**Background**

Builders of pick-and-place machines need a short, compact linear drive that pushes a gripper or small tool out and back without letting it turn. The product is a double-acting pneumatic cylinder with a built-in guide: 16 mm bore, 20 mm stroke. We make pneumatic components and expect to sell 10,000 of this size a year.

**Goals**

- Carry a 3 kg tool and part: 29 N sideways at the tool face, with 0.45 Nm of twist about the stroke at the same time.
- Total sideways play at the tool face of at most 0.3 mm at full stroke.
- Reach 0.8 m/s unloaded, with speed set at the drive for each direction.
- Stop 3 kg arriving at 0.3 m/s at either end, at 10 bar, without outside stops.
- Need no lubrication by the user; work indoors in light dust.

**Constraints**

- Filtered air at 2 to 10 bar, 6 bar nominal; 15 bar proof. Supply is through 6 mm tube; M5 connections from above or from one side.
- At most 80 mm long retracted, 75 mm wide and 65 mm high with air fittings; at most 650 g.
- Machine plate: two M4 screws from above or M5 from below, 23 mm apart, with 9 mm centring sleeves. Rear bracket: two M5 on a diagonal, 22 mm across and 20 mm high.
- Tool: four M5 on a 20 mm square and two 5 mm centring sleeves 28 mm apart; it lies flat on the drive.
- Position switches of the size 8 slot family must fit without brackets.
- The machine supplies guarding and a dump valve.
- Works cost of at most 35 euros with air fittings. New tooling may cost 25,000 euros in all, and one person assembles each drive with hand tools and a small press.

## Design

**What the load asks**

1. **Side load.** The worst place is full stroke. The side load of 29 N and the twist of 0.45 Nm act together. With two guides 46 mm apart, each takes 14.5 N, and the twist adds 450/46 = 9.8 N to one of them: 24.3 N.

2. **Thrust.** The piston gives 201 mm² × 0.6 MPa = 121 N out and, less the 8 mm rod, 90 N back. Lifting 3.26 kg (tool plus an estimated 0.26 kg of moving parts) takes 32 N. Reaching 0.3 m/s within 5 mm takes another 29 N. That leaves about 29 N for friction.

3. **Stopping.** ½ × 3.26 × 0.3² = 0.15 J at each end.

**Keeping the tool straight in a low block**

4. **Two guide rods beside the cylinder.** A lone piston rod, held by its bush and the piston, would be cheaper. Those two supports are only 13 mm apart at full stroke, and their play would let the tool swing about 0.5 mm. Guides above and below the cylinder would stand the 67 mm section on edge: 92 mm with the valves, against 65 mm allowed. Side by side, the block is 67 × 32 × 58 mm.

5. **Plain bushes, 25 mm long.** A 12 mm ball bushing is about 21 mm across. At this pitch it would cut into the mounting screw holes, and it costs more than an oil-filled sintered bush. The bush's centre is 48 mm from the extended tool face. Edge pressure is 24.3/(12 × 25) × (1 + 6 × 48/25) = 1.0 MPa. At 0.3 m/s that is 0.3 MPa·m/s; handbooks allow oil-filled sintered bronze about 1.8. Running play is 0.04 mm, so the tool swings 2 × 48 × 0.04/25 = 0.15 mm in all. A 12 mm bush at the same front edge would give 0.28 mm and leave almost nothing for tolerances.

6. **12 mm rods, clamped on their end faces.** An M5 screw at 5 Nm clamps with about 5,000 N. On a 12 mm rod's end that is 65 MPa; on an 8 mm rod it would be about 280 MPa. Each rod is ground square to its clamped end within 0.025 mm, because that end alone sets its direction. The rods are 61 mm long, so they fill the bushes even at full stroke.

7. **A yoke of C45 steel, 65 × 30 × 10 mm.** Aluminium would save about 86 g, under 3% of the loaded moving mass. Steel gives lasting tool threads and a firm seat under the sunk screw heads, where only 2.8 mm remains.

8. **The piston rod floats until tightened.** Three rods in three exact seats would fight each other. The middle rod has flats 7 mm apart in a slot 7.2 mm wide. It finds its own place and cannot turn while its screw is tightened.

**Stopping inside 58 mm**

9. **Elastic rings instead of air cushions.** Air cushions need extra length, seals and needles. A TPU ring 2.7 mm thick sits on each side of the piston. Its stiffness is estimated at 1,350 N/mm, still to be tested. At 10 bar it sinks 0.65 mm: ½ × 1,350 × 0.65² = 285 mJ, which covers 150 mJ of motion plus 201 N × 0.65 mm of push. The force stays under 900 N. Metal meets only after 1.3 mm at the rear, and the yoke stops 2 mm from the block.

10. **Caps held by internal retaining rings.** Screwed end plates would add screws and hand work at both ends. Each cap stands on a shoulder behind a 19 mm ring. A 900 N blow puts about 900/(π × 19.5 × 0.5) = 29 MPa on the groove's side.

11. **Length.** Front cap to 14.1 mm, stroke 20, cushion 2.7, piston 11, cushion 2.7, rear cap 7.5: 58 mm.

**Air, switches and screws in one section**

12. **An extruded aluminium housing.** The same block in steel would weigh about 680 g, over the limit for the whole drive. A die casting would take much of the tooling money and risks pores beside the bore. An extrusion die is cheap and gives the outline, both switch slots and three rough bores. The piston runs directly in the honed, anodised bore, so there is no liner.

13. **Crowded webs.** The 7.5 mm web between the cylinder and each guide seat holds a mounting screw; the one on the port side also holds the air drillings. The screw hole leaves 1.4 mm to the cylinder. The counterbore leaves about 0.55 mm to a switch slot, and a side port 0.8 mm to a guide seat. These are the price of the fixed 23 mm pitch and the narrow block. The two walls that hold pressure, 1.4 and 0.8 mm, have yet to prove tight at 15 bar with the bushes pressed in.

14. **Air ways.** A 2.5 mm drilling runs down from each top port. A slanted 2 mm drilling, made through the bore's mouth, joins it to the end chamber beyond the seal's travel. Spare side ports are plugged.

15. **Bought throttle valves.** Without throttling, 3.26 kg could reach √(2 × 121 × 0.02/3.26) = 1.2 m/s, four times what the cushions take. Two valves throttle the exhaust. Their elbows swivel, and with both turned to the side they stay inside the block's width. They can foul each other when turned inward, so the installer sets them before fitting tubes.

16. **A neodymium ring magnet in the piston.** It comes within about 4.4 mm of the slot floors. The field there is estimated at 6 mT, to be tested with the switches. Switch leads run rearward in the slots; the drive has no cable.

**Making 10,000 a year**

- Housing: extruded 6063-T6, sawn, machined from five sides, slant drilled, honed, anodised. All ways must be reachable by a straight drill.
- Yoke: milled from both faces of flat bar, nickel plated.
- Guide and piston rods: stainless 420, turned, hardened, then ground on skin and yoke end.
- Piston and caps: 6061-T6, turned from bar; surfaces that must run true share one chucking.
- Cushions: injection moulded TPU, one shape for both ends.
- Bought: bushes, seals, wipers, O-rings, magnet halves, wear ring, retaining rings, screws, plugs, valves.

**Assembly by one person**

1. Press in the guide bushes, then the wipers.
2. Fit the rear cap with its O-ring, then its retaining ring.
3. Build the piston on its rod: O-ring, piston, seal, front cushion, magnet halves with north to the front, wear ring, rear cushion, M4 screw at 1.3 Nm.
4. Grease the bore and push the piston in from the front.
5. Slide on the front cap with bush, seal and O-ring; fit its retaining ring.
6. Insert the guide rods and set the yoke on all three rods.
7. Tighten retracted, where the bushes centre the rods: guide screws at 5 Nm, each rod held by a 5 mm key from the rear, then the middle screw at 2.5 Nm.
8. Plug the side ports, proof test, and fit the valves.

For service, yoke and front retaining ring come off and the piston leaves forward.

**Check against the brief**

- Bore and stroke: met, 16 and 20 mm.
- Side load with twist: met for a load at the tool face, 1.0 MPa at the bush edge at full stroke, and at 0.3 m/s 0.3 MPa·m/s against about 1.8 allowed; a tool whose centre of mass lies further ahead raises this and is to be tested.
- Play: 0.15 mm at nominal sizes, not yet shown at the tolerance extremes, which are to be tested. The 0.3 mm limit allows 0.3 × 25/(2 × 48) = 0.078 mm of running play. With the rod at the bottom of h6, the pressed bush may be 0.027 mm over size; its tolerance must be set to that.
- 0.8 m/s unloaded: to be tested. The air way needs a clear bore of about 1.3 mm, where air moves at 201 × 0.8/1.33 = 121 m/s.
- Speed set in each direction: met by the two valves.
- Stopping 3 kg at 0.3 m/s: to be tested, for stiffness and life; at the estimated stiffness the rings sink half of what they may. With 3 kg the drive must not run at 0.8 m/s.
- 2 to 10 bar: missed for lifting the full 3 kg at 2 bar, where the return pull is 151 mm² × 0.2 MPa = 30 N against 32 N of weight; the rest of the range is to be tested. The bore is fixed and friction comes on top, so before release for upright strokes the buyer must answer: may the load lifted at 2 bar be smaller?
- 15 bar: to be tested on every drive before the valves, rated at 10 bar, go on. The rear cap then pushes with 254.5 mm² × 1.5 MPa = 382 N, less than the end blow.
- Size: met with the valves on top and their elbows turned to the side, 70 mm long, 67 wide, 57 high (58.5 with a needle fully open), against 80 × 75 × 65 mm. Missed with the valves in the side ports: 67 + 25 = 92 mm wide. That needs fittings at most 8 mm high, or the buyer's answer on whether side connections may be wider.
- Mass: met, about 550 g against 650 g: housing 234 g, moving parts 260 g, the rest about 55 g.
- Machine, bracket, tool and tube connections: met as drawn, with plate holes 23 mm apart in 9 mm sleeve seats, rear M5 at 22 × 20 mm, tool M5 on a 20 mm square, 5 mm seats 28 mm apart, M5 ports and 6 mm tube sockets. Switch slots: met for fit, 5.2 mm at the mouth, 6.4 mm inside and 5 mm deep.
- No user lubrication, light dust: oil-filled bushes and front wipers are provided, but the guide bores stay open to dust at the rear; life to be tested.
- Cost and tooling: not costed, so neither 35 euros a drive nor 25,000 euros of tooling is shown; both must be worked out before release. Plain bushes, the extrusion and retaining rings serve them.
- Holding an upright yoke without air: missed, and not acceptable. The 2 mm closing gap relies on the machine's guard, and with air vented only seal friction holds the yoke, so once that guard is open 3.26 kg can fall 20 mm or close the gap on a finger. No drive is released for upright strokes until a lock holds the yoke without air; the model that follows has none. Still to be worked out is a clamp that a spring closes and air opens from 2 bar: it must hold more than the 32 N of weight on a greased guide rod. Behind the bush, only the stretch from 28.5 to 37 mm has rod in it over the whole stroke.

design.py (build123d, millimetres) builds the pieces and their assembly, and ends with product, the parts list, where each made piece names the folder of its shop programs. Its other words: bodies: what moves as one, the first standing still; joins: how the copies of a body hold; joints: a tree, each at 0 in the pose drawn; flexible: thin and springy; stops: copies that meet at the end of a range; order: each copy with the way it comes from, and how far; show: about six seconds of the product at work; stands: false if it is held, hung or bolted down; mounted: what a wall, door or bench holds; part_of: the larger machine; carries: the load of its use; yearly: how many are made in a year; spec: the ratings, loads, sizes and flows of such a product; drives: what moves each axis; tools: tool points with their payload; tolerances: datums, sizes and fits that matter, by piece. Part 1 of 2:

FILE: design.py
"""Guided pneumatic drive: 16 mm bore, 20 mm stroke, plain-bearing guide, two flow control valves.

The block lies on its mounting face. Its front face is y = 0 and the yoke extends toward -y.
Round pieces are drawn along their own z.
"""
from math import cos, pi, radians, sin, tan

from build123d import *


# ---- The axis
BORE = 16
STROKE = 20
GUIDE_PITCH = 46
YOKE_GAP = 2
WORKING_BAR, HIGHEST_BAR, PROOF_BAR = 6, 10, 15

# ---- Shop standards
M3, M4, M5 = 3, 4, 5
PITCH = {M3: 0.5, M4: 0.7, M5: 0.8}
TAP_DRILL = {M4: 3.3, M5: 4.2}
TAP_LEAD = {thread: 2.5 * PITCH[thread] for thread in TAP_DRILL}  # from the last full turn to the end of the thread
TAP_ROOM = {thread: 1.5 * PITCH[thread] for thread in TAP_DRILL}  # drilled on beyond that
CLEARANCE = {M4: 4.5, M5: 5.5}
DRILL_POINT = 140
LEAD_IN = 0.3
EDGE = 0.2
SEAL_LEAD, SEAL_LEAD_ANGLE = 0.4, 30  # radial size of the chamfers that a seal passes
RUNNING_PLAY, PILOT_PLAY, PRESS = 0.04, 0.05, 0.04  # on the diameter

# ---- Housing
BLOCK_W, BLOCK_H, BLOCK_L, BLOCK_R = 67, 32, 58, 1
AXIS_Z = BLOCK_H / 2
GUIDE_XS = (-GUIDE_PITCH / 2, GUIDE_PITCH / 2)
SLOT_PITCH, SLOT_MOUTH, SLOT_W, SLOT_DEPTH = 8, 5.2, 6.4, 5  # T-slots for size 8 proximity switches
SLOT_LIP, SLOT_LIP_R, SLOT_FLOOR_R = 1.4, 0.5, 1
CAP_MOUTH_D, CAP_MOUTH_L = 19, 3.5  # wider than the free O-ring, which so passes the ring groove untouched
CAP_SEAT_D, CAP_SEAT_L = 18, 7.5
RING_GROOVE_D, RING_GROOVE_W, RING_GROOVE_AT = 20, 1.1, 1.5  # groove for DIN 472 19 x 1
RELIEF_D = 16.8  # takes the piston seal over the front air way unharmed
GUIDE_VOID_D = 13  # open at the rear: the rods trap no air, and a key reaches them
BUSH_SEAT_D, BUSH_SEAT_L = 15, 28.5
SCRAPER_D, SCRAPER_L = 18, 3  # for a wiper ring 12 x 18 x 3
PORT_X, FRONT_PORT_Y, REAR_PORT_Y = 12.2, 12, 47.4  # M5 x 0.8 air ports
PORT_YS = (REAR_PORT_Y, FRONT_PORT_Y)
PORT_FULL_L = 4.7  # full thread in all four ports, for studs to 4.5 long
PORT_THREAD_L = PORT_FULL_L + TAP_LEAD[M5]
PORT_DRILL_L = PORT_THREAD_L + TAP_ROOM[M5]
SIDE_PORT_Z = 26
PLUG_L, PLUG_SUNK = 5, 0.3
DOWN_WAY_D, DOWN_WAY_L, CROSS_WAY_D = 2.5, 17.5, 2  # drilled air ways
CROSS_WAY_L = BLOCK_W / 2 - PORT_X
SLANT_WAY_D, SLANT_WAY_L = 2, 7  # from each end chamber to its down way, drilled through the bore's mouth
SLANT_ANGLES = (30, -35)  # rear and front, from the block's width
MOUNT_PITCH, MOUNT_Y, MOUNT_CBORE_D, MOUNT_CBORE_L = 23, 22, 7.5, 4.6  # for ISO 4762 M4 from above
MOUNT_XS = (-MOUNT_PITCH / 2, MOUNT_PITCH / 2)
SLEEVE_D, SLEEVE_L, MOUNT_THREAD_L = 9, 2.1, 12  # 9 H7 for centring sleeves, M5 from below
REAR_MOUNTS = ((-11, 10), (11, -10))  # M5 in the rear face, from the axis
REAR_THREAD_L, REAR_DRILL_L = 9, 11.5

# ---- Yoke
YOKE_W, YOKE_H, YOKE_T, YOKE_CORNER = 65, 30, 10, 1
YOKE_CBORE_D, YOKE_CBORE_L = 9.5, 5.2  # for ISO 4762 M5
TOOL_SQUARE = 20  # four M5 for the tool
CENTRING_PITCH, CENTRING_D = 28, 5  # 5 H7 for the tool's centring sleeves
CENTRING_L = 1.3  # half of a ZBH-5 sleeve, 5 x 2.4, and 0.1 so that the tool seats
CENTRING_DRILL_D, CENTRING_DRILL_L = 3, 4.6  # lets a hook under the sleeve
ROD_RECESS_L = 2
ROD_FLOAT, ROD_SLOT_L = 0.2, 12  # the piston rod's flats float in a slot that keeps it from turning
YOKE_SCREW_L = 10

# ---- Rods and bushes
GUIDE_D, GUIDE_L, GUIDE_CHAMFER = 12, 61, 0.5
KEY_AF, KEY_L, KEY_DRILL_D, KEY_DRILL_L, KEY_MOUTH = 5.05, 5, 5.1, 7, 0.5  # socket for a 5 mm key in each guide rod's rear end
ROD_D, ROD_L, ROD_SUNK = 8, 44, 3.2  # its rear end stands in the piston
ROD_SQUARE = 0.025  # zone for each rod's axis, square to the ground end that the yoke clamps
ROD_THREAD_L, ROD_DRILL_L = 10, 11.5  # M5 in the front end of all three rods
TAIL_THREAD_L, TAIL_DRILL_L = 9.5, 11  # M4 in the piston rod's rear end
FLATS_AF, FLATS_L = 7, 5.7  # open to the rod's end; they run out in lead-ins that stay ahead of the wiper lip
ROD_SLOT_W = FLATS_AF + ROD_FLOAT
TAIL_GROOVE_D, TAIL_GROOVE_AT, TAIL_GROOVE_W = 6.4, 0.8, 1.4  # for O-ring 6 x 1, from the rear end
GUIDE_BUSH_L = 25  # one to a rod, filled at full stroke
ROD_BUSH_D, ROD_BUSH_L = 11, 6
GUIDE_CLOSE_IN, ROD_CLOSE_IN = 0.03, 0.02  # what a bush's bore loses as it is pressed in
CAP_COAT = 0.01  # what anodising takes from the rod bush's seat
GUIDE_BUSH = (GUIDE_D + GUIDE_CLOSE_IN, BUSH_SEAT_D + PRESS, GUIDE_BUSH_L)
ROD_BUSH = (ROD_D + ROD_CLOSE_IN, ROD_BUSH_D - CAP_COAT + PRESS, ROD_BUSH_L)

# ---- Piston, from its front face
PISTON_D, PISTON_L = 15.4, 11
COVE_R = 0.5  # round roots where the end stops' blow passes
SEAL_GROOVE_D, SEAL_GROOVE_AT, SEAL_GROOVE_W = 10, 1.8, 2.6  # for a piston seal 16 x 10 x 2.4
WEAR_D, WEAR_BORE, WEAR_L, WEAR_SPLIT = 15.9, 13.9, 4, 1.2
WEAR_AT, WEAR_GROOVE_W = 7.5, 4.2  # to its middle; the ring bears on a land at each side of the magnet
MAGNET_D, MAGNET_BORE, MAGNET_L, MAGNET_SPLIT = 13.5, 9, 2.5, 0.2  # two halves, clear of the wear ring
GLUE_GAP = 0.05
MAGNET_GROOVE_D, MAGNET_GROOVE_W = MAGNET_BORE - 2 * GLUE_GAP, MAGNET_L + 2 * GLUE_GAP
HUB_D, HUB_L = ROD_D - RUNNING_PLAY, 1.8  # carries the rear cushion as the rod does the front one
CUSHION_D, CUSHION_BORE, CUSHION_L = 14.6, 8.8, 2.7  # 95 Shore A, 1350 N/mm: 0.15 J at 10 bar sinks it 0.65
CUSHION_LIP_D, CUSHION_LIP_W = 7.1, 0.4  # snaps into a cove
NOTCHES, NOTCH_W, NOTCH_L = 3, 1.5, 0.6  # let air under a seated cushion
PISTON_SCREW_L = 16

# ---- Places along the stroke, retracted
TOOL_FACE_Y = -YOKE_GAP - YOKE_T
ROD_START_Y = -YOKE_GAP - ROD_RECESS_L
PISTON_Y = ROD_START_Y + ROD_L - ROD_SUNK
REAR_STOP_Y = PISTON_Y + PISTON_L + CUSHION_L
FRONT_STOP_Y = PISTON_Y - CUSHION_L - STROKE

# ---- Caps, each from its outer face
CAP_SUNK = RING_GROOVE_AT + RING_GROOVE_W
CAP_D, CAP_L = CAP_SEAT_D - PILOT_PLAY, CAP_SEAT_L - CAP_SUNK
CAP_RIM_D, CAP_RIM_L = CAP_MOUTH_D - 2 * PILOT_PLAY, 0.8  # bears on the retaining ring
NOSE_D, FRONT_CAP_L = 15.2, FRONT_STOP_Y - CAP_SUNK  # backs the whole cushion; air passes round it
O_GROOVE_D, O_GROOVE_AT, O_GROOVE_W = 15.6, 1.7, 2  # for O-ring 15 x 1.5
ROD_SEAL_D, ROD_SEAL_AT, ROD_SEAL_W = 12, 1.5, 3.1  # groove for a rod seal 8 x 12 x 3
WIPER_HOLE_D, ROD_HOLE_D = 9.6, 8.4
HEAD_ROOM_D, HEAD_ROOM_L = 8.5, 2.6  # clears hub and piston screw until the cushion has sunk 1.3

# ---- Bought seals and rings
LIP_SQUEEZE = 0.3  # how far a lip stands into what it seals
RING_T, RING_BACK, RING_ECCENTRIC = 1, 2.2, 0.5  # DIN 472 19 x 1
RING_LUG_D, RING_EYE_D, RING_EYE_CIRCLE, RING_EYE_ANGLE, RING_GAP = 4, 2, 15.4, 27, 4
CAP_O_RING, PISTON_O_RING = (15, 1.5), (6, 1)  # bore and cord

# ---- Flow control valves, from the port face; the socket lies along x
STUD_L, GASKET_D, GASKET_T = 3.5, 8, 0.5
BARREL_D, BARREL_FROM, BARREL_TO, ELBOW_R = 9.6, 1.8, 12.8, 0.4
SOCKET_Z, NECK_D, SOCKET_D, SOCKET_FROM, SOCKET_TO = 7.3, 9, 12.5, 8.3, 16.6
PANEL_W, PANEL_H, PANEL_R, PANEL_Z, PANEL_SUNK = 4.2, 4.6, 0.5, 9, 0.2  # moulded field in the barrel's flank
HEX_AF, HEX_CORNERS, HEX_BEVEL, HEX_FROM, HEX_TO, BOSS_D, BOSS_TO = 8, 9, 0.8, 12.9, 16.2, 7.6, 17.2
NUT_D, NUT_L, NUT_TEETH, NUT_DISH_D, NUT_DISH_L = 7.7, 2.3, 30, 5.6, 0.5
KNOB_D, KNOB_FROM, KNOB_TO, KNOB_TEETH, KNOB_SLOT_W, KNOB_SLOT_L = 4.8, 21, 25, 16, 0.3, 0.4
SLEEVE_RIM_D, SLEEVE_RIM_T = 11.6, 0.8
COLLAR_D, COLLAR_NECK_D, COLLAR_MOUTH_D, COLLAR_FROM, COLLAR_TO = 12, 8.4, 7.2, 18.6, 20.4
TUBE_D, TUBE_PLAY = 6, 0.2  # push-in socket for 6 mm tube
TUBE_STOP, TUBE_SEAL_AT, GRIP_AT, GRIP_T, GRIP_TEETH = 5.5, 9.5, 11.8, 0.2, 8
BARREL_BORE, CARTRIDGE_D, TUBE_SEAL_D, COLLAR_NOSE = 7.1, 10.4, 9, 12.6
STEM_D, STEM_GROOVE_D, STEM_GROOVE_W, STEM_RING_ZS = 7, 5.5, 1.3, (2.85, 11.45)
WAIST_D, WAIST_FROM, WAIST_TO, CHECK_FROM, CHECK_TO, RIB_D, RIB_T = 5, 3.9, 10.3, 5.5, 7, 6.2, 0.3
STUD_BORE, SEAT_D, SEAT_FROM, SEAT_TO, CHAMBER_D, CHAMBER_TO = 2.4, 1.6, 5.6, 7, 3.6, 14
BYPASS_D, BYPASS_Z, OUTLET_D, OUTLET_Z, ELBOW_WAY_D = 1.2, 4.55, 1.8, 8.5, 2.4
NEEDLE_D, NEEDLE_TIP_D, NEEDLE_CONE_L, NEEDLE_LAND_L, NEEDLE_GROOVE_W = 2.2, 1.4, 1.6, 0.5, 0.9
NEEDLE_SHUTS, NEEDLE_OPENS = 1, 1.5  # travel down to the seat and up to the stop
NEEDLE_RING_Z = CHAMBER_TO - NEEDLE_OPENS - NEEDLE_LAND_L - NEEDLE_GROOVE_W / 2
STEM_ANGLES, ELBOW_ANGLES, KNOB_ANGLES = (-12, 4), (-86, 28), (-40, 16)  # rear valve, front valve

UP = (Align.CENTER, Align.CENTER, Align.MIN)
DOWN = (Align.CENTER, Align.CENTER, Align.MAX)


def half_section(*corners):
    """Sketch to revolve about z, through corners given as (diameter, z)."""
    with BuildSketch(Plane.XZ) as section:
        with BuildLine():
            Polyline(*[(d / 2, z) for d, z in corners], close=True)
        make_face()
    return section.sketch


def point_length(d):
    return d / 2 / tan(radians(DRILL_POINT / 2))


def bore_tool(*corners):
    """Solid of a round hole that runs down from z = 0, through corners given as (diameter, depth)."""
    wall = [(d, -depth) for d, depth in corners]
    floor = [(0, wall[-1][1])] if wall[-1][0] else []
    with BuildPart() as tool:
        revolve(half_section((0, wall[0][1]), *wall, *floor), Axis.Z)
    return tool.part


def mouth(d, depth=0, size=LEAD_IN):
    """Corners of a chamfered hole mouth."""
    return (d + 2 * size, depth), (d, depth + size)


def seal_lead_length(size):
    return size / tan(radians(SEAL_LEAD_ANGLE))


def seal_mouth(d, depth=0, size=SEAL_LEAD):
    """Corners of a mouth that a seal passes."""
    return (d + 2 * size, depth), (d, depth + seal_lead_length(size))


def drilled_end(d, depth):
    return (d, depth), (0, depth + point_length(d))


def tapped_hole(thread, thread_l, drill_l, size=LEAD_IN):
    core = TAP_DRILL[thread]
    return bore_tool(*mouth(thread, size=size), (thread, thread_l), (core, thread_l), *drilled_end(core, drill_l))


def groove(root_d, at, width, corner_r=0):
    """Sketch to revolve about z and take from a round piece; the groove runs from z = at to at + width."""
    with BuildSketch(Plane.XZ) as section:
        with Locations((root_d / 2, at)):
            Rectangle(BORE / 2, width, align=(Align.MIN, Align.MIN))
        if corner_r:
            fillet(section.vertices().group_by(Axis.X)[0], corner_r)
    return section.sketch


def cove(d, z):
    """Sketch to revolve about z: the half-round groove that a cushion's lip snaps into."""
    with BuildSketch(Plane.XZ) as section:
        with Locations((d / 2, z)):
            Circle(COVE_R)
    return section.sketch


def knurl(d, teeth):
    """Sketch of a straight knurl with flat crests."""
    step, depth = 2 * pi / teeth, 0.3 * pi * d / teeth
    tooth = ((-0.15, d / 2), (0.15, d / 2), (0.5, d / 2 - depth))
    with BuildSketch() as outline:
        Polygon(*[(r * cos((k + at) * step), r * sin((k + at) * step)) for k in range(teeth) for at, r in tooth], align=None)
    return outline.sketch


def housing_profile():
    """Outline of the extrusion, with its two sensor slots; the mounting face lies on y = 0."""
    shoulder = BLOCK_H - SLOT_LIP - (SLOT_W - SLOT_MOUTH) / 2
    floor = BLOCK_H - SLOT_DEPTH
    flank = [(SLOT_W / 2, floor), (SLOT_W / 2, shoulder), (SLOT_MOUTH / 2, BLOCK_H - SLOT_LIP), (SLOT_MOUTH / 2, BLOCK_H)]
    with BuildSketch() as profile:
        with Locations((0, AXIS_Z)):
            RectangleRounded(BLOCK_W, BLOCK_H, BLOCK_R)
        with GridLocations(SLOT_PITCH, 0, 2, 1):
            Polygon(*flank, *[(-x, y) for x, y in reversed(flank)], align=None, mode=Mode.SUBTRACT)
        corners = [v for v in profile.vertices() if abs(v.X) < SLOT_PITCH]
        fillet([v for v in corners if v.Y > floor + SLOT_FLOOR_R], SLOT_LIP_R)
        fillet([v for v in profile.vertices() if abs(v.Y - floor) < 0.01], SLOT_FLOOR_R)
    return profile.sketch


def slant_ways():
    """For each port, a plane on its down way whose z points along the slanted way, into the end chamber."""
    return [Plane((PORT_X, y, AXIS_Z), x_dir=(0, 0, 1), z_dir=(-cos(radians(angle)), sin(radians(angle)), 0))
            for y, angle in zip(PORT_YS, SLANT_ANGLES)]


def make_housing():
    front = Plane((0, 0, AXIS_Z), x_dir=(1, 0, 0), z_dir=(0, -1, 0))
    rear = Plane((0, BLOCK_L, AXIS_Z), x_dir=(1, 0, 0), z_dir=(0, 1, 0))
    top = Plane.XY.offset(BLOCK_H)
    side = Plane.YZ.offset(BLOCK_W / 2)
    underside = Plane((0, 0, 0), x_dir=(1, 0, 0), z_dir=(0, 0, -1))
    cap_seat = (*mouth(CAP_MOUTH_D), (CAP_MOUTH_D, RING_GROOVE_AT), (RING_GROOVE_D, RING_GROOVE_AT), (RING_GROOVE_D, CAP_SUNK), (CAP_MOUTH_D, CAP_SUNK),
                (CAP_MOUTH_D, CAP_MOUTH_L), *seal_mouth(CAP_SEAT_D, CAP_MOUTH_L), (CAP_SEAT_D, CAP_SEAT_L))
    front_seat = bore_tool(*cap_seat, (RELIEF_D, CAP_SEAT_L), (RELIEF_D, FRONT_STOP_Y), *seal_mouth(BORE, FRONT_STOP_Y, LEAD_IN))
    rear_seat = bore_tool(*cap_seat, *seal_mouth(BORE, CAP_SEAT_L, LEAD_IN))
    guide_bore = bore_tool(*mouth(SCRAPER_D), (SCRAPER_D, SCRAPER_L), *mouth(BUSH_SEAT_D, SCRAPER_L), (BUSH_SEAT_D, BUSH_SEAT_L),
                           (GUIDE_VOID_D, BUSH_SEAT_L), (GUIDE_VOID_D, BLOCK_L - LEAD_IN), (GUIDE_VOID_D + 2 * LEAD_IN, BLOCK_L))
    port = tapped_hole(M5, PORT_THREAD_L, PORT_DRILL_L)
    down_way, cross_way = (bore_tool((d, 0), *drilled_end(d, length)) for d, length in ((DOWN_WAY_D, DOWN_WAY_L), (CROSS_WAY_D, CROSS_WAY_L)))
    screw_hole = bore_tool(*mouth(MOUNT_CBORE_D, size=EDGE), (MOUNT_CBORE_D, MOUNT_CBORE_L), *mouth(TAP_DRILL[M5], MOUNT_CBORE_L), (TAP_DRILL[M5], BLOCK_H))
    sleeve_seat = bore_tool(*mouth(SLEEVE_D), (SLEEVE_D, SLEEVE_L), *mouth(M5, SLEEVE_L), (M5, MOUNT_THREAD_L))
    rear_mount = tapped_hole(M5, REAR_THREAD_L, REAR_DRILL_L)
    section = Plane.XZ * housing_profile()
    with BuildPart() as housing:
        extrude(section, BLOCK_L, dir=(0, 1, 0))
        # Cylinder bore with a cap seat and ring groove at each end
        with Locations(front):
            Cylinder(BORE / 2, BLOCK_L, align=DOWN, mode=Mode.SUBTRACT)
        for face, seat in ((front, front_seat), (rear, rear_seat)):
            with Locations(face):
                add(seat, mode=Mode.SUBTRACT)
        # Guide bores
        with Locations(front), Locations(*[(x, 0) for x in GUIDE_XS]):
            add(guide_bore, mode=Mode.SUBTRACT)
        # Ports and air ways
        with Locations(top), Locations(*[(PORT_X, y) for y in PORT_YS]):
            add(port, mode=Mode.SUBTRACT)
            add(down_way, mode=Mode.SUBTRACT)
        with Locations(side), Locations(*[(y, SIDE_PORT_Z) for y in PORT_YS]):
            add(port, mode=Mode.SUBTRACT)
            add(cross_way, mode=Mode.SUBTRACT)
        with Locations(*slant_ways()):
            Cylinder(SLANT_WAY_D / 2, SLANT_WAY_L, align=UP, mode=Mode.SUBTRACT)
        # Mounting holes
        with Locations(top), Locations(*[(x, MOUNT_Y) for x in MOUNT_XS]):
            add(screw_hole, mode=Mode.SUBTRACT)
        with Locations(underside), Locations(*[(x, -MOUNT_Y) for x in MOUNT_XS]):
            add(sleeve_seat, mode=Mode.SUBTRACT)
        with Locations(rear), Locations(*[(x, -z) for x, z in REAR_MOUNTS]):
            add(rear_mount, mode=Mode.SUBTRACT)
    return housing.part


def make_yoke():
    """The tool face is z = 0; the rods enter from +z."""
    tool_face = Plane((0, 0, 0), x_dir=(1, 0, 0), z_dir=(0, 0, -1))
    back = Plane.XY.offset(YOKE_T)
    screw_hole = bore_tool(*mouth(YOKE_CBORE_D), (YOKE_CBORE_D, YOKE_CBORE_L), (CLEARANCE[M5], YOKE_CBORE_L), (CLEARANCE[M5], YOKE_T))
    tool_hole = bore_tool(*mouth(M5), (M5, YOKE_T - LEAD_IN), (M5 + 2 * LEAD_IN, YOKE_T))
    centring_hole = bore_tool(*mouth(CENTRING_D, size=EDGE), (CENTRING_D, CENTRING_L), (CENTRING_DRILL_D, CENTRING_L),
                              *drilled_end(CENTRING_DRILL_D, CENTRING_DRILL_L))
    guide_recess = bore_tool(*mouth(GUIDE_D), (GUIDE_D, ROD_RECESS_L))
    with BuildPart() as yoke:
        with BuildSketch() as outline:
            Rectangle(YOKE_W, YOKE_H)
            chamfer(outline.vertices(), YOKE_CORNER)
        extrude(amount=YOKE_T)
        chamfer(yoke.edges().filter_by(Plane.XY), EDGE)
        with Locations(tool_face):
            with GridLocations(GUIDE_PITCH / 2, 0, 3, 1):
                add(screw_hole, mode=Mode.SUBTRACT)
            with GridLocations(TOOL_SQUARE, TOOL_SQUARE, 2, 2):
                add(tool_hole, mode=Mode.SUBTRACT)
            with GridLocations(CENTRING_PITCH, 0, 2, 1):
                add(centring_hole, mode=Mode.SUBTRACT)
        with BuildSketch(back):
            SlotOverall(ROD_SLOT_L, ROD_SLOT_W, rotation=90)
        extrude(amount=-ROD_RECESS_L, mode=Mode.SUBTRACT)
        chamfer(yoke.edges(Select.LAST).group_by(Axis.Z)[-1], LEAD_IN)
        with Locations(back), GridLocations(GUIDE_PITCH, 0, 2, 1):
            add(guide_recess, mode=Mode.SUBTRACT)
    return yoke.part


def make_guide_rod():
    d = GUIDE_D - RUNNING_PLAY
    screw_hole = tapped_hole(M5, ROD_THREAD_L, ROD_DRILL_L)
    key_pilot = bore_tool(*mouth(KEY_DRILL_D, size=KEY_MOUTH), *drilled_end(KEY_DRILL_D, KEY_DRILL_L))
    with BuildPart() as rod:
        Cylinder(d / 2, GUIDE_L, align=UP)
        chamfer(rod.edges().sort_by(Axis.Z)[0], LEAD_IN)
        chamfer(rod.edges().sort_by(Axis.Z)[-1], GUIDE_CHAMFER)
        add(screw_hole, rotation=(180, 0, 0), mode=Mode.SUBTRACT)
        with Locations((0, 0, GUIDE_L)):
            add(key_pilot, mode=Mode.SUBTRACT)
        with BuildSketch(Plane.XY.offset(GUIDE_L)):
            RegularPolygon(KEY_AF / 2, 6, major_radius=False)
        extrude(amount=-KEY_L, mode=Mode.SUBTRACT)
    return rod.part


def make_piston_rod():
    d = ROD_D - RUNNING_PLAY
    section = half_section((0, 0), (d - 2 * SEAL_LEAD, 0), (d, seal_lead_length(SEAL_LEAD)), (d, ROD_L - EDGE), (d - 2 * EDGE, ROD_L), (0, ROD_L))
    front_hole, tail_hole = tapped_hole(M5, ROD_THREAD_L, ROD_DRILL_L, EDGE), tapped_hole(M4, TAIL_THREAD_L, TAIL_DRILL_L, EDGE)
    o_ring_groove = groove(TAIL_GROOVE_D, ROD_L - TAIL_GROOVE_AT - TAIL_GROOVE_W, TAIL_GROOVE_W)
    cushion_cove = cove(d, ROD_L - ROD_SUNK - COVE_R)
    with BuildPart() as rod:
        revolve(section, Axis.Z)
        add(front_hole, rotation=(180, 0, 0), mode=Mode.SUBTRACT)
        with Locations((0, 0, ROD_L)):
            add(tail_hole, mode=Mode.SUBTRACT)
        with BuildSketch(Plane.YZ):
            Polygon((FLATS_AF / 2, 0), (ROD_D / 2, 0), (ROD_D / 2, FLATS_L + seal_lead_length((ROD_D - FLATS_AF) / 2)), (FLATS_AF / 2, FLATS_L), align=None)
            mirror(about=Plane.YZ)
        extrude(amount=ROD_D / 2, both=True, mode=Mode.SUBTRACT)
        for cut in (o_ring_groove, cushion_cove):
            revolve(cut, Axis.Z, mode=Mode.SUBTRACT)
    return rod.part


def make_piston():
    """In one piece, with a flat face behind each cushion."""
    end = PISTON_L + HUB_L
    section = half_section(*seal_mouth(ROD_D, 0, LEAD_IN), (ROD_D, ROD_SUNK), (CLEARANCE[M4], ROD_SUNK), (CLEARANCE[M4], end),
                           (HUB_D - 2 * EDGE, end), (HUB_D, end - EDGE), (HUB_D, PISTON_L), (PISTON_D - 2 * LEAD_IN, PISTON_L),
                           (PISTON_D, PISTON_L - LEAD_IN), (PISTON_D, LEAD_IN), (PISTON_D - 2 * LEAD_IN, 0))
    seal_groove = groove(SEAL_GROOVE_D, SEAL_GROOVE_AT, SEAL_GROOVE_W, COVE_R)
    wear_groove = groove(WEAR_BORE, WEAR_AT - WEAR_GROOVE_W / 2, WEAR_GROOVE_W)
    magnet_groove = groove(MAGNET_GROOVE_D, WEAR_AT - MAGNET_GROOVE_W / 2, MAGNET_GROOVE_W, COVE_R)
    cushion_cove = cove(HUB_D, PISTON_L + COVE_R)
    with BuildPart() as piston:
        revolve(section, Axis.Z)
        for cut in (seal_groove, wear_groove, magnet_groove, cushion_cove):
            revolve(cut, Axis.Z, mode=Mode.SUBTRACT)
    return piston.part


def make_cushion():
    section = half_section((HUB_D, 0), (CUSHION_D, 0), (CUSHION_D - EDGE, CUSHION_L), (CUSHION_BORE + EDGE / 2, CUSHION_L), (CUSHION_BORE, 2 * COVE_R),
                           (HUB_D, 2 * COVE_R), (CUSHION_LIP_D, COVE_R + CUSHION_LIP_W / 2), (CUSHION_LIP_D, COVE_R - CUSHION_LIP_W / 2))
    with BuildPart() as cushion:
        revolve(section, Axis.Z)
        with Locations((0, 0, CUSHION_L)), PolarLocations(CUSHION_D / 2, NOTCHES, start_angle=180):
            Box(CUSHION_D / 2, NOTCH_W, NOTCH_L, align=DOWN, mode=Mode.SUBTRACT)
    return cushion.part


def cap_outside():
    """Corners of a cap from its outer face to the face that stands on the housing's shoulder."""
    groove_end = O_GROOVE_AT + O_GROOVE_W
    return [(CAP_RIM_D - 2 * EDGE, 0), (CAP_RIM_D, EDGE), (CAP_RIM_D, CAP_RIM_L), (CAP_D, CAP_RIM_L), (CAP_D, O_GROOVE_AT), (O_GROOVE_D, O_GROOVE_AT),
            (O_GROOVE_D, groove_end), (CAP_D, groove_end), (CAP_D, CAP_L - LEAD_IN), (CAP_D - 2 * LEAD_IN, CAP_L)]


def make_front_cap():
    seat_floor, seal_end = FRONT_CAP_L - ROD_BUSH_L, ROD_SEAL_AT + ROD_SEAL_W
    section = half_section(*cap_outside(), (NOSE_D, CAP_L), (NOSE_D, FRONT_CAP_L - EDGE), (NOSE_D - 2 * EDGE, FRONT_CAP_L),
                           (ROD_BUSH_D + 2 * LEAD_IN, FRONT_CAP_L), (ROD_BUSH_D, FRONT_CAP_L - LEAD_IN),
                           (ROD_BUSH_D, seat_floor), (ROD_HOLE_D, seat_floor), (ROD_HOLE_D, seal_end), (ROD_SEAL_D, seal_end), (ROD_SEAL_D, ROD_SEAL_AT),
                           (WIPER_HOLE_D, ROD_SEAL_AT), *reversed(seal_mouth(WIPER_HOLE_D)))
    with BuildPart() as cap:
        revolve(section, Axis.Z)
    return cap.part


def make_rear_cap():
    section = half_section((0, 0), *cap_outside(), (0, CAP_L))
    head_room = bore_tool(*mouth(HEAD_ROOM_D, size=EDGE), (HEAD_ROOM_D, HEAD_ROOM_L))
    with BuildPart() as cap:
        revolve(section, Axis.Z)
        with Locations((0, 0, CAP_L)):
            add(head_room, mode=Mode.SUBTRACT)
    return cap.part


# ---- Bought parts of the drive
def make_bush(bore, outer, length):
    with BuildPart() as bush:
        Cylinder(outer / 2, length, align=UP)
        Hole(bore / 2)
        chamfer(bush.edges().filter_by(GeomType.CIRCLE), LEAD_IN)
    return bush.part


def make_magnet():
    """One half of the ring; middle plane at z = 0."""
    with BuildPart() as magnet:
        Cylinder(MAGNET_D / 2, MAGNET_L)
        Hole(MAGNET_BORE / 2)
        chamfer(magnet.edges(Select.LAST).filter_by(GeomType.CIRCLE), LEAD_IN)
        split(bisect_by=Plane.YZ.offset(MAGNET_SPLIT / 2))
    return magnet.part


def make_wear_ring():
    """Middle plane at z = 0."""
    with BuildPart() as ring:
        with BuildSketch():
            Circle(WEAR_D / 2)
            Circle(WEAR_BORE / 2, mode=Mode.SUBTRACT)
            Rectangle(WEAR_D, WEAR_SPLIT, align=(Align.MAX, Align.CENTER), mode=Mode.SUBTRACT)
        extrude(amount=WEAR_L / 2, both=True)
        chamfer([e for e in ring.edges().filter_by(GeomType.CIRCLE) if e.radius > WEAR_BORE / 2 + EDGE], EDGE)
    return ring.part


def make_piston_seal():
    """Two lips outside, two beads inside and a waist between; middle plane at z = 0."""
    half, lip, root = SEAL_GROOVE_W / 2 - 0.1, BORE + 2 * LIP_SQUEEZE, SEAL_GROOVE_D - LIP_SQUEEZE
    side = [(SEAL_GROOVE_D, 0.2), (root, 0.4), (root, 0.9), (root + 0.6, half), (root + 1.4, half), (root + 2.2, 0.7), (lip - 2.2, 0.7),
            (lip - 1.4, half), (lip, half), (lip, 0.8), (BORE - 0.4, 0.3)]
    with BuildPart() as seal:
        revolve(half_section(*side, *[(d, -z) for d, z in reversed(side)]), Axis.Z)
    return seal.part


def make_rod_seal():
    """U-cup that opens toward the pressure, with a wiper lip; its heel stands on z = 0."""
    length, lip, rim = ROD_SEAL_W - 0.1, ROD_D - 2 * LIP_SQUEEZE, ROD_SEAL_D + LIP_SQUEEZE
    section = half_section((ROD_D - 0.2, -0.8), (ROD_D + 0.5, -0.8), (WIPER_HOLE_D - 0.2, 0), (ROD_SEAL_D, 0), (rim, length - 0.5), (rim, length),
                           (rim - 1.2, length), (10.4, 1.4), (9.6, 1.4), (lip + 1.2, length), (lip, length), (lip, length - 0.5), (ROD_HOLE_D, 1), (ROD_HOLE_D, 0))
    with BuildPart() as seal:
        revolve(section, Axis.Z)
    return seal.part


def make_scraper():
    """Rubber-covered ring whose lip points out of the bore."""
    lip, rim = GUIDE_D - LIP_SQUEEZE, SCRAPER_D + 0.2
    section = half_section((lip, 0), (lip + 0.8, 0), (14.4, 1.2), (15.4, 1.2), (15.4, 0), (rim, 0), (rim, SCRAPER_L - 0.5),
                           (rim - 0.8, SCRAPER_L), (GUIDE_VOID_D, SCRAPER_L), (GUIDE_VOID_D, 2), (lip, 0.5))
    with BuildPart() as scraper:
        revolve(section, Axis.Z)
    return scraper.part


def make_retaining_ring():
    with BuildPart() as ring:
        with BuildSketch():
            Circle(RING_GROOVE_D / 2)
            with Locations((RING_ECCENTRIC, 0)):
                Circle(RING_GROOVE_D / 2 - RING_BACK + RING_ECCENTRIC, mode=Mode.SUBTRACT)
            with PolarLocations(RING_EYE_CIRCLE / 2, 2, -RING_EYE_ANGLE, 4 * RING_EYE_ANGLE):
                Circle(RING_LUG_D / 2)
                Circle(RING_EYE_D / 2, mode=Mode.SUBTRACT)
            Rectangle(RING_GROOVE_D, RING_GAP, align=(Align.MIN, Align.CENTER), mode=Mode.SUBTRACT)
        extrude(amount=RING_T)
    return ring.part


def make_o_ring(bore, cord):
    with BuildPart() as ring:
        Torus((bore + cord) / 2, cord / 2)
    return ring.part


def make_yoke_screw():
    """ISO 4762 M5; the head bears on z = 0."""
    head_d, key, key_depth = 8.5, 4, 2.75
    with BuildPart() as screw:
        Cylinder(head_d / 2, M5, align=UP)
        chamfer(screw.edges().sort_by(Axis.Z)[-1], M5 / 12)
        Cylinder(M5 / 2, YOKE_SCREW_L, align=DOWN)
        chamfer(screw.edges().sort_by(Axis.Z)[0], 0.12 * M5)
        with BuildSketch(Plane.XY.offset(M5)):
            RegularPolygon(key / 2, 6, major_radius=False)
        extrude(amount=-key_depth, mode=Mode.SUBTRACT)
    return screw.part


def make_piston_screw():
    """ISO 7380 M4; the head bears on z = 0."""
    head_d, head_l, rim_l, crown_d, dome_r, key, key_depth = 7.6, 2.2, 0.33, 3.1, 4.4, 2.5, 1.3
    with BuildPart() as screw:
        with BuildSketch(Plane.XZ):
            with BuildLine():
                Polyline((crown_d / 2, head_l), (0, head_l), (0, 0), (head_d / 2, 0), (head_d / 2, rim_l))
                RadiusArc((crown_d / 2, head_l), (head_d / 2, rim_l), dome_r)
            make_face()
        revolve(axis=Axis.Z)
        Cylinder(M4 / 2, PISTON_SCREW_L, align=DOWN)
        chamfer(screw.edges().sort_by(Axis.Z)[0], 0.12 * M4)
        with BuildSketch(Plane.XY.offset(head_l)):
            RegularPolygon(key / 2, 6, major_radius=False)
        extrude(amount=-key_depth, mode=Mode.SUBTRACT)
    return screw.part


def make_port_plug():
    """ISO 4026, set in thread sealant."""
    key, key_depth = 2.5, 2
    with BuildPart() as plug:
        Cylinder(M5 / 2, PLUG_L, align=DOWN)
        chamfer(plug.edges().sort_by(Axis.Z)[0], 0.12 * M5)
        with BuildSketch():
            RegularPolygon(key / 2, 6, major_radius=False)
        extrude(amount=-key_depth, mode=Mode.SUBTRACT)
    return plug.part


# ---- The bought flow control valve
def make_valve_stem():
    """Hollow screw: exhaust rises past the needle, incoming air goes round the check seal."""
    shank = half_section((STUD_BORE, -STUD_L), (TAP_DRILL[M5], -STUD_L), (M5, 0.4 - STUD_L), (M5, GASKET_T), (GASKET_D, GASKET_T),
                         (GASKET_D, BARREL_FROM), (STEM_D, BARREL_FROM), (STEM_D, WAIST_FROM), (WAIST_D, WAIST_FROM), (WAIST_D, WAIST_TO),
                         (STEM_D, WAIST_TO), (STEM_D, HEX_FROM), (CHAMBER_D, HEX_FROM), (CHAMBER_D, SEAT_TO), (SEAT_D, SEAT_TO),
                         (SEAT_D, SEAT_FROM), (STUD_BORE, SEAT_FROM))
    head = half_section((CHAMBER_D, HEX_FROM), (HEX_AF - EDGE, HEX_FROM), (HEX_CORNERS, HEX_FROM + LEAD_IN), (HEX_CORNERS, HEX_TO - HEX_BEVEL), (HEX_AF - EDGE, HEX_TO),
                        (BOSS_D, HEX_TO), (BOSS_D, BOSS_TO - LEAD_IN), (BOSS_D - 2 * LEAD_IN, BOSS_TO), (M3, BOSS_TO), (M3, CHAMBER_TO), (CHAMBER_D, CHAMBER_TO))
    with BuildPart() as stem:
        revolve(head, Axis.Z)
        with BuildSketch():
            RegularPolygon(HEX_AF / 2, 6, major_radius=False)
        extrude(amount=BOSS_TO, mode=Mode.INTERSECT)
        revolve(shank, Axis.Z)
        for z in STEM_RING_ZS:
            with BuildSketch(Plane.XY.offset(z)):
                Circle(GASKET_D / 2)
                Circle(STEM_GROOVE_D / 2, mode=Mode.SUBTRACT)
            extrude(amount=STEM_GROOVE_W / 2, both=True, mode=Mode.SUBTRACT)
        for z in (CHECK_FROM - RIB_T, CHECK_TO):
            with BuildSketch(Plane.XY.offset(z)):
                Circle(RIB_D / 2)
                Circle(WAIST_D / 2, mode=Mode.SUBTRACT)
            extrude(amount=RIB_T)
        for d, z in ((BYPASS_D, BYPASS_Z), (OUTLET_D, OUTLET_Z)):
            with Locations((0, 0, z)):
                Cylinder(d / 2, STEM_D, rotation=(90, 0, 0), mode=Mode.SUBTRACT)
    return stem.part


def make_valve_gasket():
    with BuildPart() as gasket:
        Cylinder(GASKET_D / 2, GASKET_T + 0.1, align=UP)
        Hole(M5 / 2)
    return gasket.part


def make_check_seal():
    """Its lip points down: exhaust spreads it, incoming air folds it."""
    lip, heel = BARREL_BORE + LIP_SQUEEZE, WAIST_D - 0.1
    section = half_section((heel, CHECK_FROM), (heel + 0.8, CHECK_FROM), (heel + 0.9, CHECK_TO - 0.6), (lip - 0.7, CHECK_FROM),
                           (lip, CHECK_FROM), (lip, CHECK_FROM + 0.4), (RIB_D + 0.2, CHECK_TO), (heel, CHECK_TO))
    with BuildPart() as seal:
        revolve(section, Axis.Z)
    return seal.part


def make_valve_elbow():
    socket_axis = Plane.YZ.shift_origin((0, 0, SOCKET_Z))
    inside = half_section((0, TUBE_STOP), (TUBE_D + TUBE_PLAY, TUBE_STOP), (TUBE_D + TUBE_PLAY, TUBE_SEAL_AT), (TUBE_SEAL_D, TUBE_SEAL_AT),
                          (TUBE_SEAL_D, GRIP_AT), (CARTRIDGE_D, GRIP_AT), (CARTRIDGE_D, SOCKET_TO), (0, SOCKET_TO))
    inside = socket_axis * inside
    with BuildPart() as panel:
        with BuildSketch(Plane.XZ.shift_origin((0, 0, PANEL_Z))):
            RectangleRounded(PANEL_W, PANEL_H, PANEL_R)
        extrude(amount=BARREL_D)
        Cylinder(BARREL_D / 2 - PANEL_SUNK, BARREL_TO, align=UP, mode=Mode.SUBTRACT)
    with BuildPart() as elbow:
        with Locations((0, 0, BARREL_FROM)):
            Cylinder(BARREL_D / 2, BARREL_TO - BARREL_FROM, align=UP, rotation=(0, 0, 180))
        with Locations(socket_axis.offset(SOCKET_FROM)):
            Cylinder(SOCKET_D / 2, SOCKET_TO - SOCKET_FROM, align=UP)
        fillet(elbow.edges().filter_by(GeomType.CIRCLE), ELBOW_R)
        with Locations(socket_axis):
            Cylinder(NECK_D / 2, SOCKET_FROM, align=UP, rotation=(0, 0, -90))
        fillet(elbow.edges().filter_by(GeomType.BSPLINE), ELBOW_R)
        add(panel.part, mode=Mode.SUBTRACT)
        Hole(BARREL_BORE / 2)
        revolve(inside, Axis(socket_axis.origin, socket_axis.z_dir), mode=Mode.SUBTRACT)
        with Locations(Plane.YZ.shift_origin((0, 0, OUTLET_Z))):
            Cylinder(ELBOW_WAY_D / 2, TUBE_STOP, align=UP, mode=Mode.SUBTRACT)
    return elbow.part


def make_valve_needle():
    tip = SEAT_TO + NEEDLE_SHUTS - NEEDLE_CONE_L * (SEAT_D - NEEDLE_TIP_D) / (NEEDLE_D - NEEDLE_TIP_D)
    land_d, low, high = CHAMBER_D - 0.1, NEEDLE_RING_Z - NEEDLE_GROOVE_W / 2, NEEDLE_RING_Z + NEEDLE_GROOVE_W / 2
    spindle = half_section((0, tip), (NEEDLE_TIP_D, tip), (NEEDLE_D, tip + NEEDLE_CONE_L), (NEEDLE_D, low - NEEDLE_LAND_L), (land_d, low - NEEDLE_LAND_L),
                           (land_d, low), (NEEDLE_D, low), (NEEDLE_D, high), (land_d, high), (land_d, high + NEEDLE_LAND_L),
                           (M3, high + NEEDLE_LAND_L), (M3, KNOB_FROM), (0, KNOB_FROM))
    blank = half_section((0, KNOB_FROM), (KNOB_D - 0.7, KNOB_FROM), (KNOB_D + 0.1, KNOB_FROM + 0.4), (KNOB_D + 0.1, KNOB_TO - EDGE), (KNOB_D - 2 * EDGE, KNOB_TO), (0, KNOB_TO))
    teeth = knurl(KNOB_D, KNOB_TEETH)
    with BuildPart() as needle:
        revolve(blank, Axis.Z)
        extrude(teeth, KNOB_TO, dir=(0, 0, 1), mode=Mode.INTERSECT)
        with Locations((0, 0, KNOB_TO)):
            Box(2 * KNOB_D, KNOB_SLOT_W, KNOB_SLOT_L, align=DOWN, mode=Mode.SUBTRACT)
        revolve(spindle, Axis.Z)
    return needle.part


def make_valve_nut():
    blank = half_section((M3, 0), (NUT_D - 0.9, 0), (NUT_D + 0.1, 0.5), (NUT_D + 0.1, NUT_L - 0.4), (NUT_D - 0.7, NUT_L),
                         (NUT_DISH_D, NUT_L), (NUT_DISH_D - EDGE, NUT_L - NUT_DISH_L), (M3, NUT_L - NUT_DISH_L))
    teeth = knurl(NUT_D, NUT_TEETH)
    with BuildPart() as nut:
        revolve(blank, Axis.Z)
        extrude(teeth, NUT_L, dir=(0, 0, 1), mode=Mode.INTERSECT)
    return nut.part


def make_tube_seal():
    lip, rim = TUBE_D - 2 * LIP_SQUEEZE, TUBE_SEAL_D + LIP_SQUEEZE
    with BuildPart() as seal:
        revolve(half_section((lip, TUBE_SEAL_AT + 0.3), (lip + 1.6, TUBE_SEAL_AT), (rim, TUBE_SEAL_AT), (rim, GRIP_AT + LIP_SQUEEZE),
                             (TUBE_D + 1.6, GRIP_AT + LIP_SQUEEZE), (lip, TUBE_SEAL_AT + 0.8)), Axis.Z)
    return seal.part


def make_grip_ring():
    with BuildPart() as ring:
        with BuildSketch(Plane.XY.offset(GRIP_AT)):
            Circle(CARTRIDGE_D / 2)
            Circle(TUBE_D / 2 - LIP_SQUEEZE, mode=Mode.SUBTRACT)
            with PolarLocations(TUBE_D / 2, GRIP_TEETH):
                Rectangle(TUBE_SEAL_D - TUBE_D, 0.5, mode=Mode.SUBTRACT)
        extrude(amount=GRIP_T)
    return ring.part


def make_guide_sleeve():
    rim_end, catch = SOCKET_TO + SLEEVE_RIM_T, COLLAR_NOSE + 1.2
    section = half_section((CARTRIDGE_D, GRIP_AT + GRIP_T), (CARTRIDGE_D, SOCKET_TO), (SLEEVE_RIM_D, SOCKET_TO), (SLEEVE_RIM_D, rim_end - LEAD_IN),
                           (SLEEVE_RIM_D - 2 * LEAD_IN, rim_end), (COLLAR_NECK_D + 0.1, rim_end), (COLLAR_NECK_D + 0.1, catch),
                           (CARTRIDGE_D - 1, catch), (CARTRIDGE_D - 1, GRIP_AT + GRIP_T))
    with BuildPart() as sleeve:
        revolve(section, Axis.Z)
    return sleeve.part


def make_release_collar():
    bore, barb_d, catch = TUBE_D + TUBE_PLAY, COLLAR_NECK_D + 0.7, COLLAR_NOSE + 1.2
    section = half_section((bore, COLLAR_NOSE), (bore + 1, COLLAR_NOSE), (barb_d, catch), (COLLAR_NECK_D, catch), (COLLAR_NECK_D, COLLAR_FROM),
                           (COLLAR_D, COLLAR_FROM), (COLLAR_D, COLLAR_TO), (COLLAR_MOUTH_D, COLLAR_TO), (bore, COLLAR_TO - LEAD_IN))
    with BuildPart() as collar:
        revolve(section, Axis.Z)
        fillet([e for e in collar.edges().filter_by(GeomType.CIRCLE) if e.radius > COLLAR_D / 2 - EDGE], ELBOW_R)
    return collar.part


# ---- Placing
def rearward(y, x=0, turn=0):
    """On the piston's axis or a guide's, with the piece's z toward the rear."""
    return Location((x, y, AXIS_Z), (-90, 0, turn))


def forward(y, x=0, turn=0):
    return Location((x, y, AXIS_Z), (90, 0, turn))


def on_ports(z=0, angles=(0, 0)):
    """In the rear valve, then in the front valve."""
    return [Location((PORT_X, y, BLOCK_H + z), (0, 0, angle)) for y, angle in zip(PORT_YS, angles)]

SOCKETS = [place * Location((0, 0, 0), (0, 90, 0)) for place in on_ports(SOCKET_Z, ELBOW_ANGLES)]
O_RING_SUNK = CAP_SUNK + O_GROOVE_AT + O_GROOVE_W / 2

if __name__ == "__main__":
    guide_rod, guide_bush, scraper = make_guide_rod(), make_bush(*GUIDE_BUSH), make_scraper()
    cushion, magnet, retaining_ring = make_cushion(), make_magnet(), make_retaining_ring()
    cap_o_ring, yoke_screw, port_plug = make_o_ring(*CAP_O_RING), make_yoke_screw(), make_port_plug()
    stem, gasket, check_seal, elbow = make_valve_stem(), make_valve_gasket(), make_check_seal(), make_valve_elbow()
    needle, nut, stem_o_ring, needle_o_ring = make_valve_needle(), make_valve_nut(), make_o_ring(STEM_GROOVE_D, 1), make_o_ring(NEEDLE_D, 0.8)
    tube_seal, grip_ring, guide_sleeve, collar = make_tube_seal(), make_grip_ring(), make_guide_sleeve(), make_release_collar()
    assembly = Compound(children=[
        Location((0, 0, 0)) * make_housing(),  # Housing-1
        *[rearward(BUSH_SEAT_L - GUIDE_BUSH_L, x) * guide_bush for x in GUIDE_XS],  # Guide bush
        *[rearward(0, x) * scraper for x in GUIDE_XS],  # Scraper
        rearward(CAP_SUNK) * make_front_cap(),  # Front cap-1
        rearward(FRONT_STOP_Y - ROD_BUSH_L) * make_bush(*ROD_BUSH),  # Rod bush-1
        rearward(CAP_SUNK + ROD_SEAL_AT) * make_rod_seal(),  # Rod seal-1
        forward(BLOCK_L - CAP_SUNK) * make_rear_cap(),  # Rear cap-1
        *[rearward(y) * cap_o_ring for y in (O_RING_SUNK, BLOCK_L - O_RING_SUNK)],  # Cap O-ring
        forward(CAP_SUNK, turn=-90) * retaining_ring,  # Retaining ring-1
        rearward(BLOCK_L - CAP_SUNK, turn=90) * retaining_ring,  # Retaining ring-2
        *[Location((BLOCK_W / 2 - PLUG_SUNK, y, SIDE_PORT_Z), (0, 90, 0)) * port_plug for y in PORT_YS],  # Port plug
        rearward(TOOL_FACE_Y) * make_yoke(),  # Yoke-1
        *[rearward(ROD_START_Y, x) * guide_rod for x in GUIDE_XS],  # Guide rod
        rearward(ROD_START_Y, turn=90) * make_piston_rod(),  # Piston rod-1
        *[forward(TOOL_FACE_Y + YOKE_CBORE_L, x) * yoke_screw for x in (*GUIDE_XS, 0)],  # Yoke screw
        rearward(PISTON_Y) * make_piston(),  # Piston-1
        rearward(ROD_START_Y + ROD_L - TAIL_GROOVE_AT - TAIL_GROOVE_W / 2) * make_o_ring(*PISTON_O_RING),  # Piston O-ring-1
        rearward(PISTON_Y + SEAL_GROOVE_AT + SEAL_GROOVE_W / 2) * make_piston_seal(),  # Piston seal-1
        *[rearward(PISTON_Y + WEAR_AT, turn=turn) * magnet for turn in (-90, 90)],  # Ring magnet
        rearward(PISTON_Y + WEAR_AT, turn=-90) * make_wear_ring(),  # Wear ring-1
        forward(PISTON_Y) * cushion,  # Cushion-1
        rearward(PISTON_Y + PISTON_L) * cushion,  # Cushion-2
        rearward(PISTON_Y + PISTON_L + HUB_L) * make_piston_screw(),  # Piston screw-1
        *[place * stem for place in on_ports(0, STEM_ANGLES)],  # Valve stem
        *[place * gasket for place in on_ports()],  # Valve gasket
        *[place * stem_o_ring for z in STEM_RING_ZS for place in on_ports(z)],  # Stem O-ring
        *[place * check_seal for place in on_ports()],  # Check seal
        *[place * elbow for place in on_ports(0, ELBOW_ANGLES)],  # Valve elbow
        *[place * needle for place in on_ports(0, KNOB_ANGLES)],  # Valve needle
        *[place * needle_o_ring for place in on_ports(NEEDLE_RING_Z)],  # Needle O-ring
        *[place * nut for place in on_ports(BOSS_TO)],  # Lock nut
        *[place * tube_seal for place in SOCKETS],  # Tube seal
        *[place * grip_ring for place in SOCKETS],  # Grip ring
        *[place * guide_sleeve for place in SOCKETS],  # Guide sleeve
        *[place * collar for place in SOCKETS],  # Release collar
    ])


def thread(male, d, z0, z1):
    return {"male": male, "d": d, "pitch": PITCH[d], "from": [0, 0, z0], "to": [0, 0, z1]}


def valve_part(material, finish, grams, *threads):
    return {"bought": "one-way flow control valve, swivel elbow, M5 to 6 mm push-in, meter-out, 10 bar",
            "material": material, "finish": finish, "grams": grams, "threads": list(threads)}


def nitrile(name, grams):
    return {"bought": name, "material": "rubber NBR", "finish": "black rubber", "grams": grams}


def sintered_bush(bore, outer, length, grams):
    return {"bought": f"plain bearing ISO 2795 {bore} x {outer} x {length}, sintered bronze, sized and oil-filled",
            "material": "sintered bronze", "finish": "bronze", "grams": grams}


def square_rod(d, length):
    """The yoke end is the datum: it alone keeps the rod parallel to the others."""
    return {"datums": [[(M5 + FLATS_AF) / 4, 0, 0], [(d - RUNNING_PLAY) / 2, 0, length / 2]],
            "features": [{"at": [0, 0, length / 2], "d": d - RUNNING_PLAY, "size": "h6", "position": ROD_SQUARE, "ra": 0.4}]}


def valve_bodies(end, n):
    return {f"{end} elbow": [f"{name}-{n}" for name in ("Valve elbow", "Tube seal", "Grip ring", "Guide sleeve", "Release collar")],
            f"{end} needle": [f"Valve needle-{n}", f"Needle O-ring-{n}"],
            f"{end} lock nut": [f"Lock nut-{n}"]}


def valve_copies(end, n):
    fixed = [f"Valve stem-{n}", f"Valve gasket-{n}", f"Check seal-{n}", f"Stem O-ring-{n}", f"Stem O-ring-{n + 2}"]
    return fixed + [copy for copies in valve_bodies(end, n).values() for copy in copies]


def turns(travel):
    """Degrees that move the needle or its nut so far."""
    return round(360 * travel / PITCH[M3])


NUT_TRAVEL = KNOB_FROM - (BOSS_TO + NUT_L - NUT_DISH_L)


def valve_joints(end, n):
    """The settings of one valve, all by hand. The front elbow goes round once the rear one is turned out of its way."""
    axis = {"at": [PORT_X, PORT_YS[n - 1], BLOCK_H + SOCKET_Z], "axis": [0, 0, 1]}
    jammed = [f"Lock nut-{n}", f"Valve stem-{n}"]
    clear = {"after": {"rear swivel": 180}} if end == "front" else {}
    return [{"name": f"{end} swivel", "type": "hinge", "on": "housing", "moves": f"{end} elbow", **axis, **clear,
             "holds_by": [f"Stem O-ring-{n}", f"Valve elbow-{n}"]},
            {"name": f"{end} throttle", "type": "screw", "on": "housing", "moves": f"{end} needle", **axis, "pitch": PITCH[M3],
             "range": [-turns(NEEDLE_SHUTS), turns(NEEDLE_OPENS)], "after": {f"{end} lock": turns(NEEDLE_OPENS)}, "holds_by": jammed},
            {"name": f"{end} lock", "type": "screw", "on": f"{end} needle", "moves": f"{end} lock nut", **axis, "pitch": PITCH[M3],
             "range": [0, turns(NUT_TRAVEL)], "holds_by": jammed}]


def air_way(end, n, chamber):
    """From the tube socket, past the needle, to one side of the piston."""
    socket = (SOCKETS[n - 1] * Location((0, 0, TUBE_STOP + 2))).position
    loose = {f"{end} lock": turns(NEEDLE_OPENS)}
    return {"of": "air", "bar": HIGHEST_BAR, "in": [round(v, 1) for v in socket], "out": chamber, "bore": AIR_WAY_D,
            "open": {f"{end} throttle": turns(NEEDLE_OPENS), **loose}, "shut": {f"{end} throttle": -turns(NEEDLE_SHUTS), **loose}}


def push(bar):
    return round(bar / 10 * pi * BORE ** 2 / 4)


FRONT, REAR, ABOVE, BELOW, SIDE = [0, -1, 0], [0, 1, 0], [0, 0, 1], [0, 0, -1], [1, 0, 0]
TOOL_POINT = [0, TOOL_FACE_Y, AXIS_Z]
VALVES = (("rear", 1), ("front", 2))
PAYLOAD_KG, PLATE_NM = 3, 0.45
SIDE_LOAD = round(9.81 * PAYLOAD_KG)
IMPACT = 900  # newtons on a cushion that stops 0.15 J at 10 bar
AIR_WAY_D = 1.3  # the clear bore that 0.8 m/s takes

# Supply: filtered air, 2 to 10 bar, from an outside 5/2 valve through 6 mm tube; the stop button's dump valve vents it.
# The rear valve leads to the piston's back, the front valve to its rod side. Vented, only the seals' friction holds the yoke.
# The yoke closes to 2 mm on the block: the machine round the drive guards that gap.
# There is no electric part: the magnet trips switches that the user slides into the two slots.
product = {
    "name": "Guided pneumatic drive, 16 mm bore, 20 mm stroke",
    "yearly": 10000,
    "part_of": "pick-and-place handling machine",
    "stands": False,
    "mounted": ["Housing-1"],
    "pieces": {
        "Housing": {"folder": "housing", "material": "aluminium 6063-T6", "finish": "anodised aluminium"},
        "Yoke": {"folder": "yoke", "material": "steel C45", "finish": "nickel"},
        "Guide rod": {"folder": "guide_rod", "material": "stainless steel 420", "finish": "stainless steel"},
        "Piston rod": {"folder": "piston_rod", "material": "stainless steel 420", "finish": "stainless steel"},
        "Piston": {"folder": "piston", "material": "aluminium 6061-T6", "finish": "aluminium"},
        "Cushion": {"folder": "cushion", "material": "TPU", "finish": "#c9a45c plastic"},
        "Front cap": {"folder": "front_cap", "material": "aluminium 6061-T6", "finish": "anodised aluminium"},
        "Rear cap": {"folder": "rear_cap", "material": "aluminium 6061-T6", "finish": "anodised aluminium"},
        "Guide bush": sintered_bush(GUIDE_D, BUSH_SEAT_D, GUIDE_BUSH_L, 10.8),
        "Rod bush": sintered_bush(ROD_D, ROD_BUSH_D, ROD_BUSH_L, 1.8),
        "Wear ring": {"bought": "piston guide ring for a 16 mm bore, 4 x 1, split, acetal", "material": "acetal (POM)", "finish": "white plastic",
                      "grams": 0.25, "flexible": True},
        "Ring magnet": {"bought": "half ring magnet 13.5 x 9 x 2.5, bonded neodymium, axial", "material": "neodymium", "finish": "#3a3532 plastic", "grams": 0.6},
        "Piston seal": nitrile("pneumatic piston seal 16 x 10 x 2.4, double lip, NBR", 0.3),
        "Rod seal": nitrile("pneumatic rod seal with wiper lip 8 x 12 x 3, NBR", 0.2),
        "Scraper": nitrile("wiper ring 12 x 18 x 3, steel core, NBR", 0.8),
        "Cap O-ring": {"bought": "ORING %gx%g" % CAP_O_RING, "material": "rubber NBR"},
        "Piston O-ring": {"bought": "ORING %gx%g" % PISTON_O_RING, "material": "rubber NBR"},
        "Retaining ring": {"bought": "circlip DIN 472 19 x 1", "material": "spring steel", "finish": "blackened steel", "grams": 0.8, "flexible": True},
        "Yoke screw": {"bought": f"ISO4762 M5x{YOKE_SCREW_L}", "finish": "zinc steel"},
        "Piston screw": {"bought": f"ISO7380 M4x{PISTON_SCREW_L}", "finish": "zinc steel"},
        "Port plug": {"bought": f"ISO4026 M5x{PLUG_L}", "finish": "zinc steel"},
        "Valve stem": valve_part("brass", "nickel", 4.2, thread(True, M5, 0, -STUD_L), thread(False, M3, BOSS_TO, CHAMBER_TO)),
        "Valve needle": valve_part("brass", "nickel", 1.2, thread(True, M3, KNOB_FROM, CHAMBER_TO - NEEDLE_OPENS)),
        "Lock nut": valve_part("steel", "nickel", 0.6, thread(False, M3, NUT_L - NUT_DISH_L, 0)),
        "Valve elbow": valve_part("PBT", "white plastic", 1.4),
        "Release collar": valve_part("acetal (POM)", "white plastic", 0.4),
        "Guide sleeve": valve_part("brass", "nickel", 1.2),
        "Grip ring": valve_part("stainless steel", "stainless steel", 0.1),
        "Tube seal": valve_part("rubber NBR", "black rubber", 0.1),
        "Check seal": valve_part("rubber NBR", "black rubber", 0.03),
        "Valve gasket": valve_part("rubber NBR", "black rubber", 0.03),
        "Stem O-ring": valve_part("rubber NBR", "black rubber", 0.02),
        "Needle O-ring": valve_part("rubber NBR", "black rubber", 0.01),
    },
    "tolerances": {"Guide rod": square_rod(GUIDE_D, GUIDE_L), "Piston rod": square_rod(ROD_D, ROD_L)},
    "bodies": {
        "housing": ["Housing-1"],
        "yoke": ["Yoke-1", "Guide rod-1", "Guide rod-2", "Piston rod-1", "Yoke screw-1", "Yoke screw-2", "Yoke screw-3", "Piston-1",
                 "Piston O-ring-1", "Piston seal-1", "Ring magnet-1", "Ring magnet-2", "Wear ring-1", "Cushion-1", "Cushion-2", "Piston screw-1"],
        **valve_bodies("rear", 1),
        **valve_bodies("front", 2),
    },
    "joins": [
        ["Guide bush-1", "Housing-1", "press"], ["Guide bush-2", "Housing-1", "press"],
        ["Scraper-1", "Housing-1", "press"], ["Scraper-2", "Housing-1", "press"],
        ["Rod bush-1", "Front cap-1", "press"],
        ["Ring magnet-1", "Piston-1", "glue"], ["Ring magnet-2", "Piston-1", "glue"],
        ["Wear ring-1", "Piston-1", "snap"],
        ["Cushion-1", "Piston rod-1", "snap"], ["Cushion-2", "Piston-1", "snap"],
        # Pliers close each ring and let it open in its groove
        ["Retaining ring-1", "Housing-1", "snap"], ["Retaining ring-2", "Housing-1", "snap"],
        ["Guide sleeve-1", "Valve elbow-1", "press"], ["Guide sleeve-2", "Valve elbow-2", "press"],
    ],
    "joints": [
        {"name": "stroke", "type": "slide", "on": "housing", "moves": "yoke", "at": [0, 0, AXIS_Z], "axis": FRONT, "range": [0, STROKE]},
        *[joint for valve in VALVES for joint in valve_joints(*valve)],
    ],
    "stops": [
        {"joint": "stroke", "at": 0, "between": ["Cushion-2", "Rear cap-1"]},
        {"joint": "stroke", "at": STROKE, "between": ["Cushion-1", "Front cap-1"]},
    ],
    # The forces are those outward; back they are 90 and 151 N. The speed is unloaded; with 3 kg the cushions allow 0.3 m/s
    "drives": [{"joint": "stroke", "by": ["Housing-1", "Piston-1"], "rated": push(WORKING_BAR), "peak": push(HIGHEST_BAR), "speed": 800, "brake": False}],
    "tools": [{"on": "Yoke-1", "at": TOOL_POINT, "payload_kg": PAYLOAD_KG}],
    "carries": [{"on": ["Yoke-1"], "newtons": SIDE_LOAD}],
